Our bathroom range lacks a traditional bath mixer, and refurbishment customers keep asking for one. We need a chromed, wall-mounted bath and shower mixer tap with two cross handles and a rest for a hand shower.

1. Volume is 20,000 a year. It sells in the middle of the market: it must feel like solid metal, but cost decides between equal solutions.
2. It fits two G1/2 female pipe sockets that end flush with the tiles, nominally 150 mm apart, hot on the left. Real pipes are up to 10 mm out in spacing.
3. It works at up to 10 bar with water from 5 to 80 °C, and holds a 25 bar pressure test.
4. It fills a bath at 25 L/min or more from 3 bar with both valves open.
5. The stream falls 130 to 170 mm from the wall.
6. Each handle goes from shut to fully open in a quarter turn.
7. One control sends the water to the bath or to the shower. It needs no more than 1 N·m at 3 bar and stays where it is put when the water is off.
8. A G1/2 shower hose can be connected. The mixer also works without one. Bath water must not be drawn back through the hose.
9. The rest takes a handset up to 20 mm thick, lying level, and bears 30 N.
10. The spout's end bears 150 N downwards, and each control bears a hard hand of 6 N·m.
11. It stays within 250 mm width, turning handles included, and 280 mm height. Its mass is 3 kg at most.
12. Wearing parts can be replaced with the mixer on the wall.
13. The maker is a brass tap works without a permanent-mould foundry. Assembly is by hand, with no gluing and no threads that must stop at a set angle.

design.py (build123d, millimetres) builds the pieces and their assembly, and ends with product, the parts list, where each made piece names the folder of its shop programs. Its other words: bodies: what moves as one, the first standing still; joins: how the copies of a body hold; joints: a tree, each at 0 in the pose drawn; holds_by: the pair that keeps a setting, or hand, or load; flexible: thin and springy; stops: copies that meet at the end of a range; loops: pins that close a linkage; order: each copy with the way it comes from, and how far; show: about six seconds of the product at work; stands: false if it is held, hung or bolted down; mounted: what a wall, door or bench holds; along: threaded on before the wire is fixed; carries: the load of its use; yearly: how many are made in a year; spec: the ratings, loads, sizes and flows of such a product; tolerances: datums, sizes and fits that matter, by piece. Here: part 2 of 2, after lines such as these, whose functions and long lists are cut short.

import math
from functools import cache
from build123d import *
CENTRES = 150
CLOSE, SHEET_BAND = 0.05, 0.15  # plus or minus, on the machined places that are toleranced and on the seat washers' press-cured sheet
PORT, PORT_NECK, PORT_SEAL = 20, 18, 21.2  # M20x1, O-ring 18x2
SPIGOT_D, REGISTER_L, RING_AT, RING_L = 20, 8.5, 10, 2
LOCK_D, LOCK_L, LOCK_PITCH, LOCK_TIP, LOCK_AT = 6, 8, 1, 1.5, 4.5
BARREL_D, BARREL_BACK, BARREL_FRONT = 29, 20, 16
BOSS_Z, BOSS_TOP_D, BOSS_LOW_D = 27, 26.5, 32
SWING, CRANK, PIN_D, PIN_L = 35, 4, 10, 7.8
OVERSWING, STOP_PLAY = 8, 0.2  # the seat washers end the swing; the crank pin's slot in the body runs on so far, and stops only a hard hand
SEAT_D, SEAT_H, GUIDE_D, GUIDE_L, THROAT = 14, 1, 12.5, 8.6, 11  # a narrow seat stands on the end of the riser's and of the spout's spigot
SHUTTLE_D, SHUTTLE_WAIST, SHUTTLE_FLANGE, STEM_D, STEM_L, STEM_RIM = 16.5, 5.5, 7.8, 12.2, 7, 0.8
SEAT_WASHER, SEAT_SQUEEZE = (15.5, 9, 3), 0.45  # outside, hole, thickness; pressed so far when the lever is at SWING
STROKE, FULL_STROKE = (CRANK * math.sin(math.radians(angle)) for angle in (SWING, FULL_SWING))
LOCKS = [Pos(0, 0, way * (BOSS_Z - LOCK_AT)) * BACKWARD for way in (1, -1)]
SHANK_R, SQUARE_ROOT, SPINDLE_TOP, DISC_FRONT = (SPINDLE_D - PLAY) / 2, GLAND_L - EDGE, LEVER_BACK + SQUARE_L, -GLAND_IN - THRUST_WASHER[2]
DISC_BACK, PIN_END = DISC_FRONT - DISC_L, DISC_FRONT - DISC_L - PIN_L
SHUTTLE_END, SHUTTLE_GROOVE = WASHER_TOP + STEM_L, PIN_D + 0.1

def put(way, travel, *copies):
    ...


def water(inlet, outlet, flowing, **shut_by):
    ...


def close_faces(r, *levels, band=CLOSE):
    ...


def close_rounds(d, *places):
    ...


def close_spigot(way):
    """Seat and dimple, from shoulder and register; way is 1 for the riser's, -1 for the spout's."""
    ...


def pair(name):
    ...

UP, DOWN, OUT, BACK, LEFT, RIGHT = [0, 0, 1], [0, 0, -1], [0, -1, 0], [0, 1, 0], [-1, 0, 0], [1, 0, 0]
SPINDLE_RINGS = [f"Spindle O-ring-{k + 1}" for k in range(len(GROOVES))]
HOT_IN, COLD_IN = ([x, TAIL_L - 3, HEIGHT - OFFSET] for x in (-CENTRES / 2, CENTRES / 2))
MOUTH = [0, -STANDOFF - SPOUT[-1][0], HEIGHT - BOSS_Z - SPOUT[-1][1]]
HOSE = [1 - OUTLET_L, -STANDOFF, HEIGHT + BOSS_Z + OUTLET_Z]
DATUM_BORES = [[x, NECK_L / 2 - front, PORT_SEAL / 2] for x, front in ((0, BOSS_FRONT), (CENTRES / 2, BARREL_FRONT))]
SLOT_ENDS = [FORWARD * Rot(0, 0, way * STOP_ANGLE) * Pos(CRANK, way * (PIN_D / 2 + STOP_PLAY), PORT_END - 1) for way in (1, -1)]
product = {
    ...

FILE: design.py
    "order": [
        {"put": ["Body-1"]},
        *[step for k in (1, 2) for step in (
            {"group": f"union {k}", "steps": [{"put": [f"Inlet nipple-{k}"]}, put(OUT, 30, f"Union nut-{k}"), put(OUT, 15, f"Nipple O-ring-{k}")]},
            put(BACK, 20, f"@union {k}"),
            {"group": f"valve {k}", "steps": [{"put": [f"Headwork {piece}-{k}" for piece in ("body", "spindle", "seal")]}, put(BACK, 25, f"Headwork O-ring-{k}")]},
            put(OUT, 30, f"@valve {k}"))],
        {"group": "spout", "steps": [{"put": ["Spout-1"]}, put(UP, 10, "Spigot O-ring-2")]},
        put(DOWN, 25, "@spout"), put(BACK, 15, "Cone-point screw-2"),
        {"group": "shuttle", "steps": [{"put": ["Shuttle-1"]}, put(UP, 20, "Seat washer-1"), put(DOWN, 20, "Seat washer-2")]},
        put(UP, 50, "@shuttle"),
        {"group": "check valve", "steps": [{"put": ["Check valve-1"]}, put(RIGHT, 10, "Check valve O-ring-1")]},
        {"group": "riser", "steps": [{"put": ["Riser-1"]}, put(DOWN, 10, "Spigot O-ring-1"), put(LEFT, 20, "@check valve"), put(LEFT, 10, "Snap ring-1")]},
        put(UP, 25, "@riser"), put(BACK, 15, "Cone-point screw-1"),
        # the greased crank pin goes through the body's slot into the shuttle's groove before the gland is screwed over the spindle
        {"group": "spindle", "steps": [{"put": ["Diverter spindle-1"]}, put(OUT, 45, "Thrust washer-1"), *[put(OUT, 40, ring) for ring in SPINDLE_RINGS]]},
        put(OUT, 25, "@spindle"),
        {"group": "gland", "steps": [{"put": ["Diverter gland-1"]}, put(BACK, 15, "Gland O-ring-1")]},
        put(OUT, 45, "@gland"),
        {"group": "cap", "steps": [{"put": ["Cap-1"]}, put(RIGHT, 15, "Cap washer-1")]},
        put(LEFT, 20, "@cap"), put(UP, 20, "Cradle-1"), put(BACK, 12, "Set screw-2"),
        put(OUT, 35, "Diverter shroud-1"), put(OUT, 20, "Lever-1"), put(DOWN, 12, "Set screw-1"),
        put(OUT, 35, *pair("Valve shroud")), put(OUT, 20, *pair("Cross handle")), put(OUT, 30, *pair("Handle screw")), put(OUT, 12, *pair("Button")),
        put(BACK, 15, *pair("Union washer")),
        # on site the connectors and covers go on the wall first, and the mixer is hung on them by its nuts
        *[step for k in (1, 2) for step in (
            {"group": f"wall {k}", "steps": [{"put": [f"S connector-{k}"]}, put(OUT, 30, f"Wall cover-{k}")]}, put(BACK, 20, f"@wall {k}"))],
    ],
    "show": [{"move": {"diverter": SWING}, "seconds": 1}, {"move": {"hot": 90}, "seconds": 1}, {"move": {"cold": 90}, "seconds": 1},
             {"move": {"diverter": -SWING}, "seconds": 1.5}, {"move": {"hot": 0, "cold": 0}, "seconds": 1}, {"move": {"diverter": 0}, "seconds": 0.7}],
    # what sets the squeeze of the seat washers and the draw of the cone-point screws
    "tolerances": {
        # boss faces, screw holes and the slot's ends, from the barrels' front faces, the gland's bore and the cold valve's bore
        "Body": {"datums": [[CENTRES / 2, -BARREL_FRONT, PORT_SEAL / 2 + 2], *DATUM_BORES],
                 "features": [*[{"at": bore, "size": "H7"} for bore in DATUM_BORES], *close_faces(SPIGOT_D / 2 + 2, BOSS_Z, -BOSS_Z),
                              *close_rounds(LOCK_D, *[lock * Pos(0, 0, SPIGOT_D / 2 + 3) for lock in LOCKS]), *close_rounds(PIN_D + 2 * STOP_PLAY, *SLOT_ENDS)]},
        "Riser": close_spigot(1),
        "Spout": close_spigot(-1),
        "Shuttle": {"features": close_faces(SEAT_D / 2, SHUTTLE_FLANGE, SHUTTLE_GROOVE / 2, -SHUTTLE_GROOVE / 2, -SHUTTLE_FLANGE)},
        "Diverter spindle": {"datums": [[SHANK_R + 1, 0, DISC_FRONT], [SHANK_R, 0, DISC_FRONT / 2]], "features": close_rounds(PIN_D, Pos(CRANK, 0, DISC_BACK - PIN_L / 2))},
        "Seat washer": {"datums": [[SEAT_D / 2, 0, 0]], "features": close_faces(SEAT_D / 2, SEAT_WASHER[2], band=SHEET_BAND)},
    },
    "stands": False,
    "mounted": pair("S connector"),
    "carries": [{"on": ["Cradle-1"], "newtons": 30}],
    "spec": {
        "mates": [["S connector-1", "G1/2"], ["S connector-2", "G1/2"], ["Riser-1", "G1/2"]],
        "loads": [{"in": "Body-1", "bar": 10}, {"in": "Riser-1", "bar": 10}, {"on": "Spout-1", "newtons": 150, "way": DOWN, "at": MOUTH},
                  *[{"joint": name, "newton_metres": 6} for name in ("hot", "cold", "diverter")]],
        "celsius": [5, 80],
        "work": [{"drive": "diverter", "by": "hand", "out": "shuttle", "travel": 2 * FULL_STROKE, "newtons": 180}],
        "flows": [water(HOT_IN, MOUTH, {"hot": 90, "diverter": SWING}, diverter=-SWING), water(COLD_IN, HOSE, {"cold": 90, "diverter": -SWING}, diverter=SWING)],
    },
}
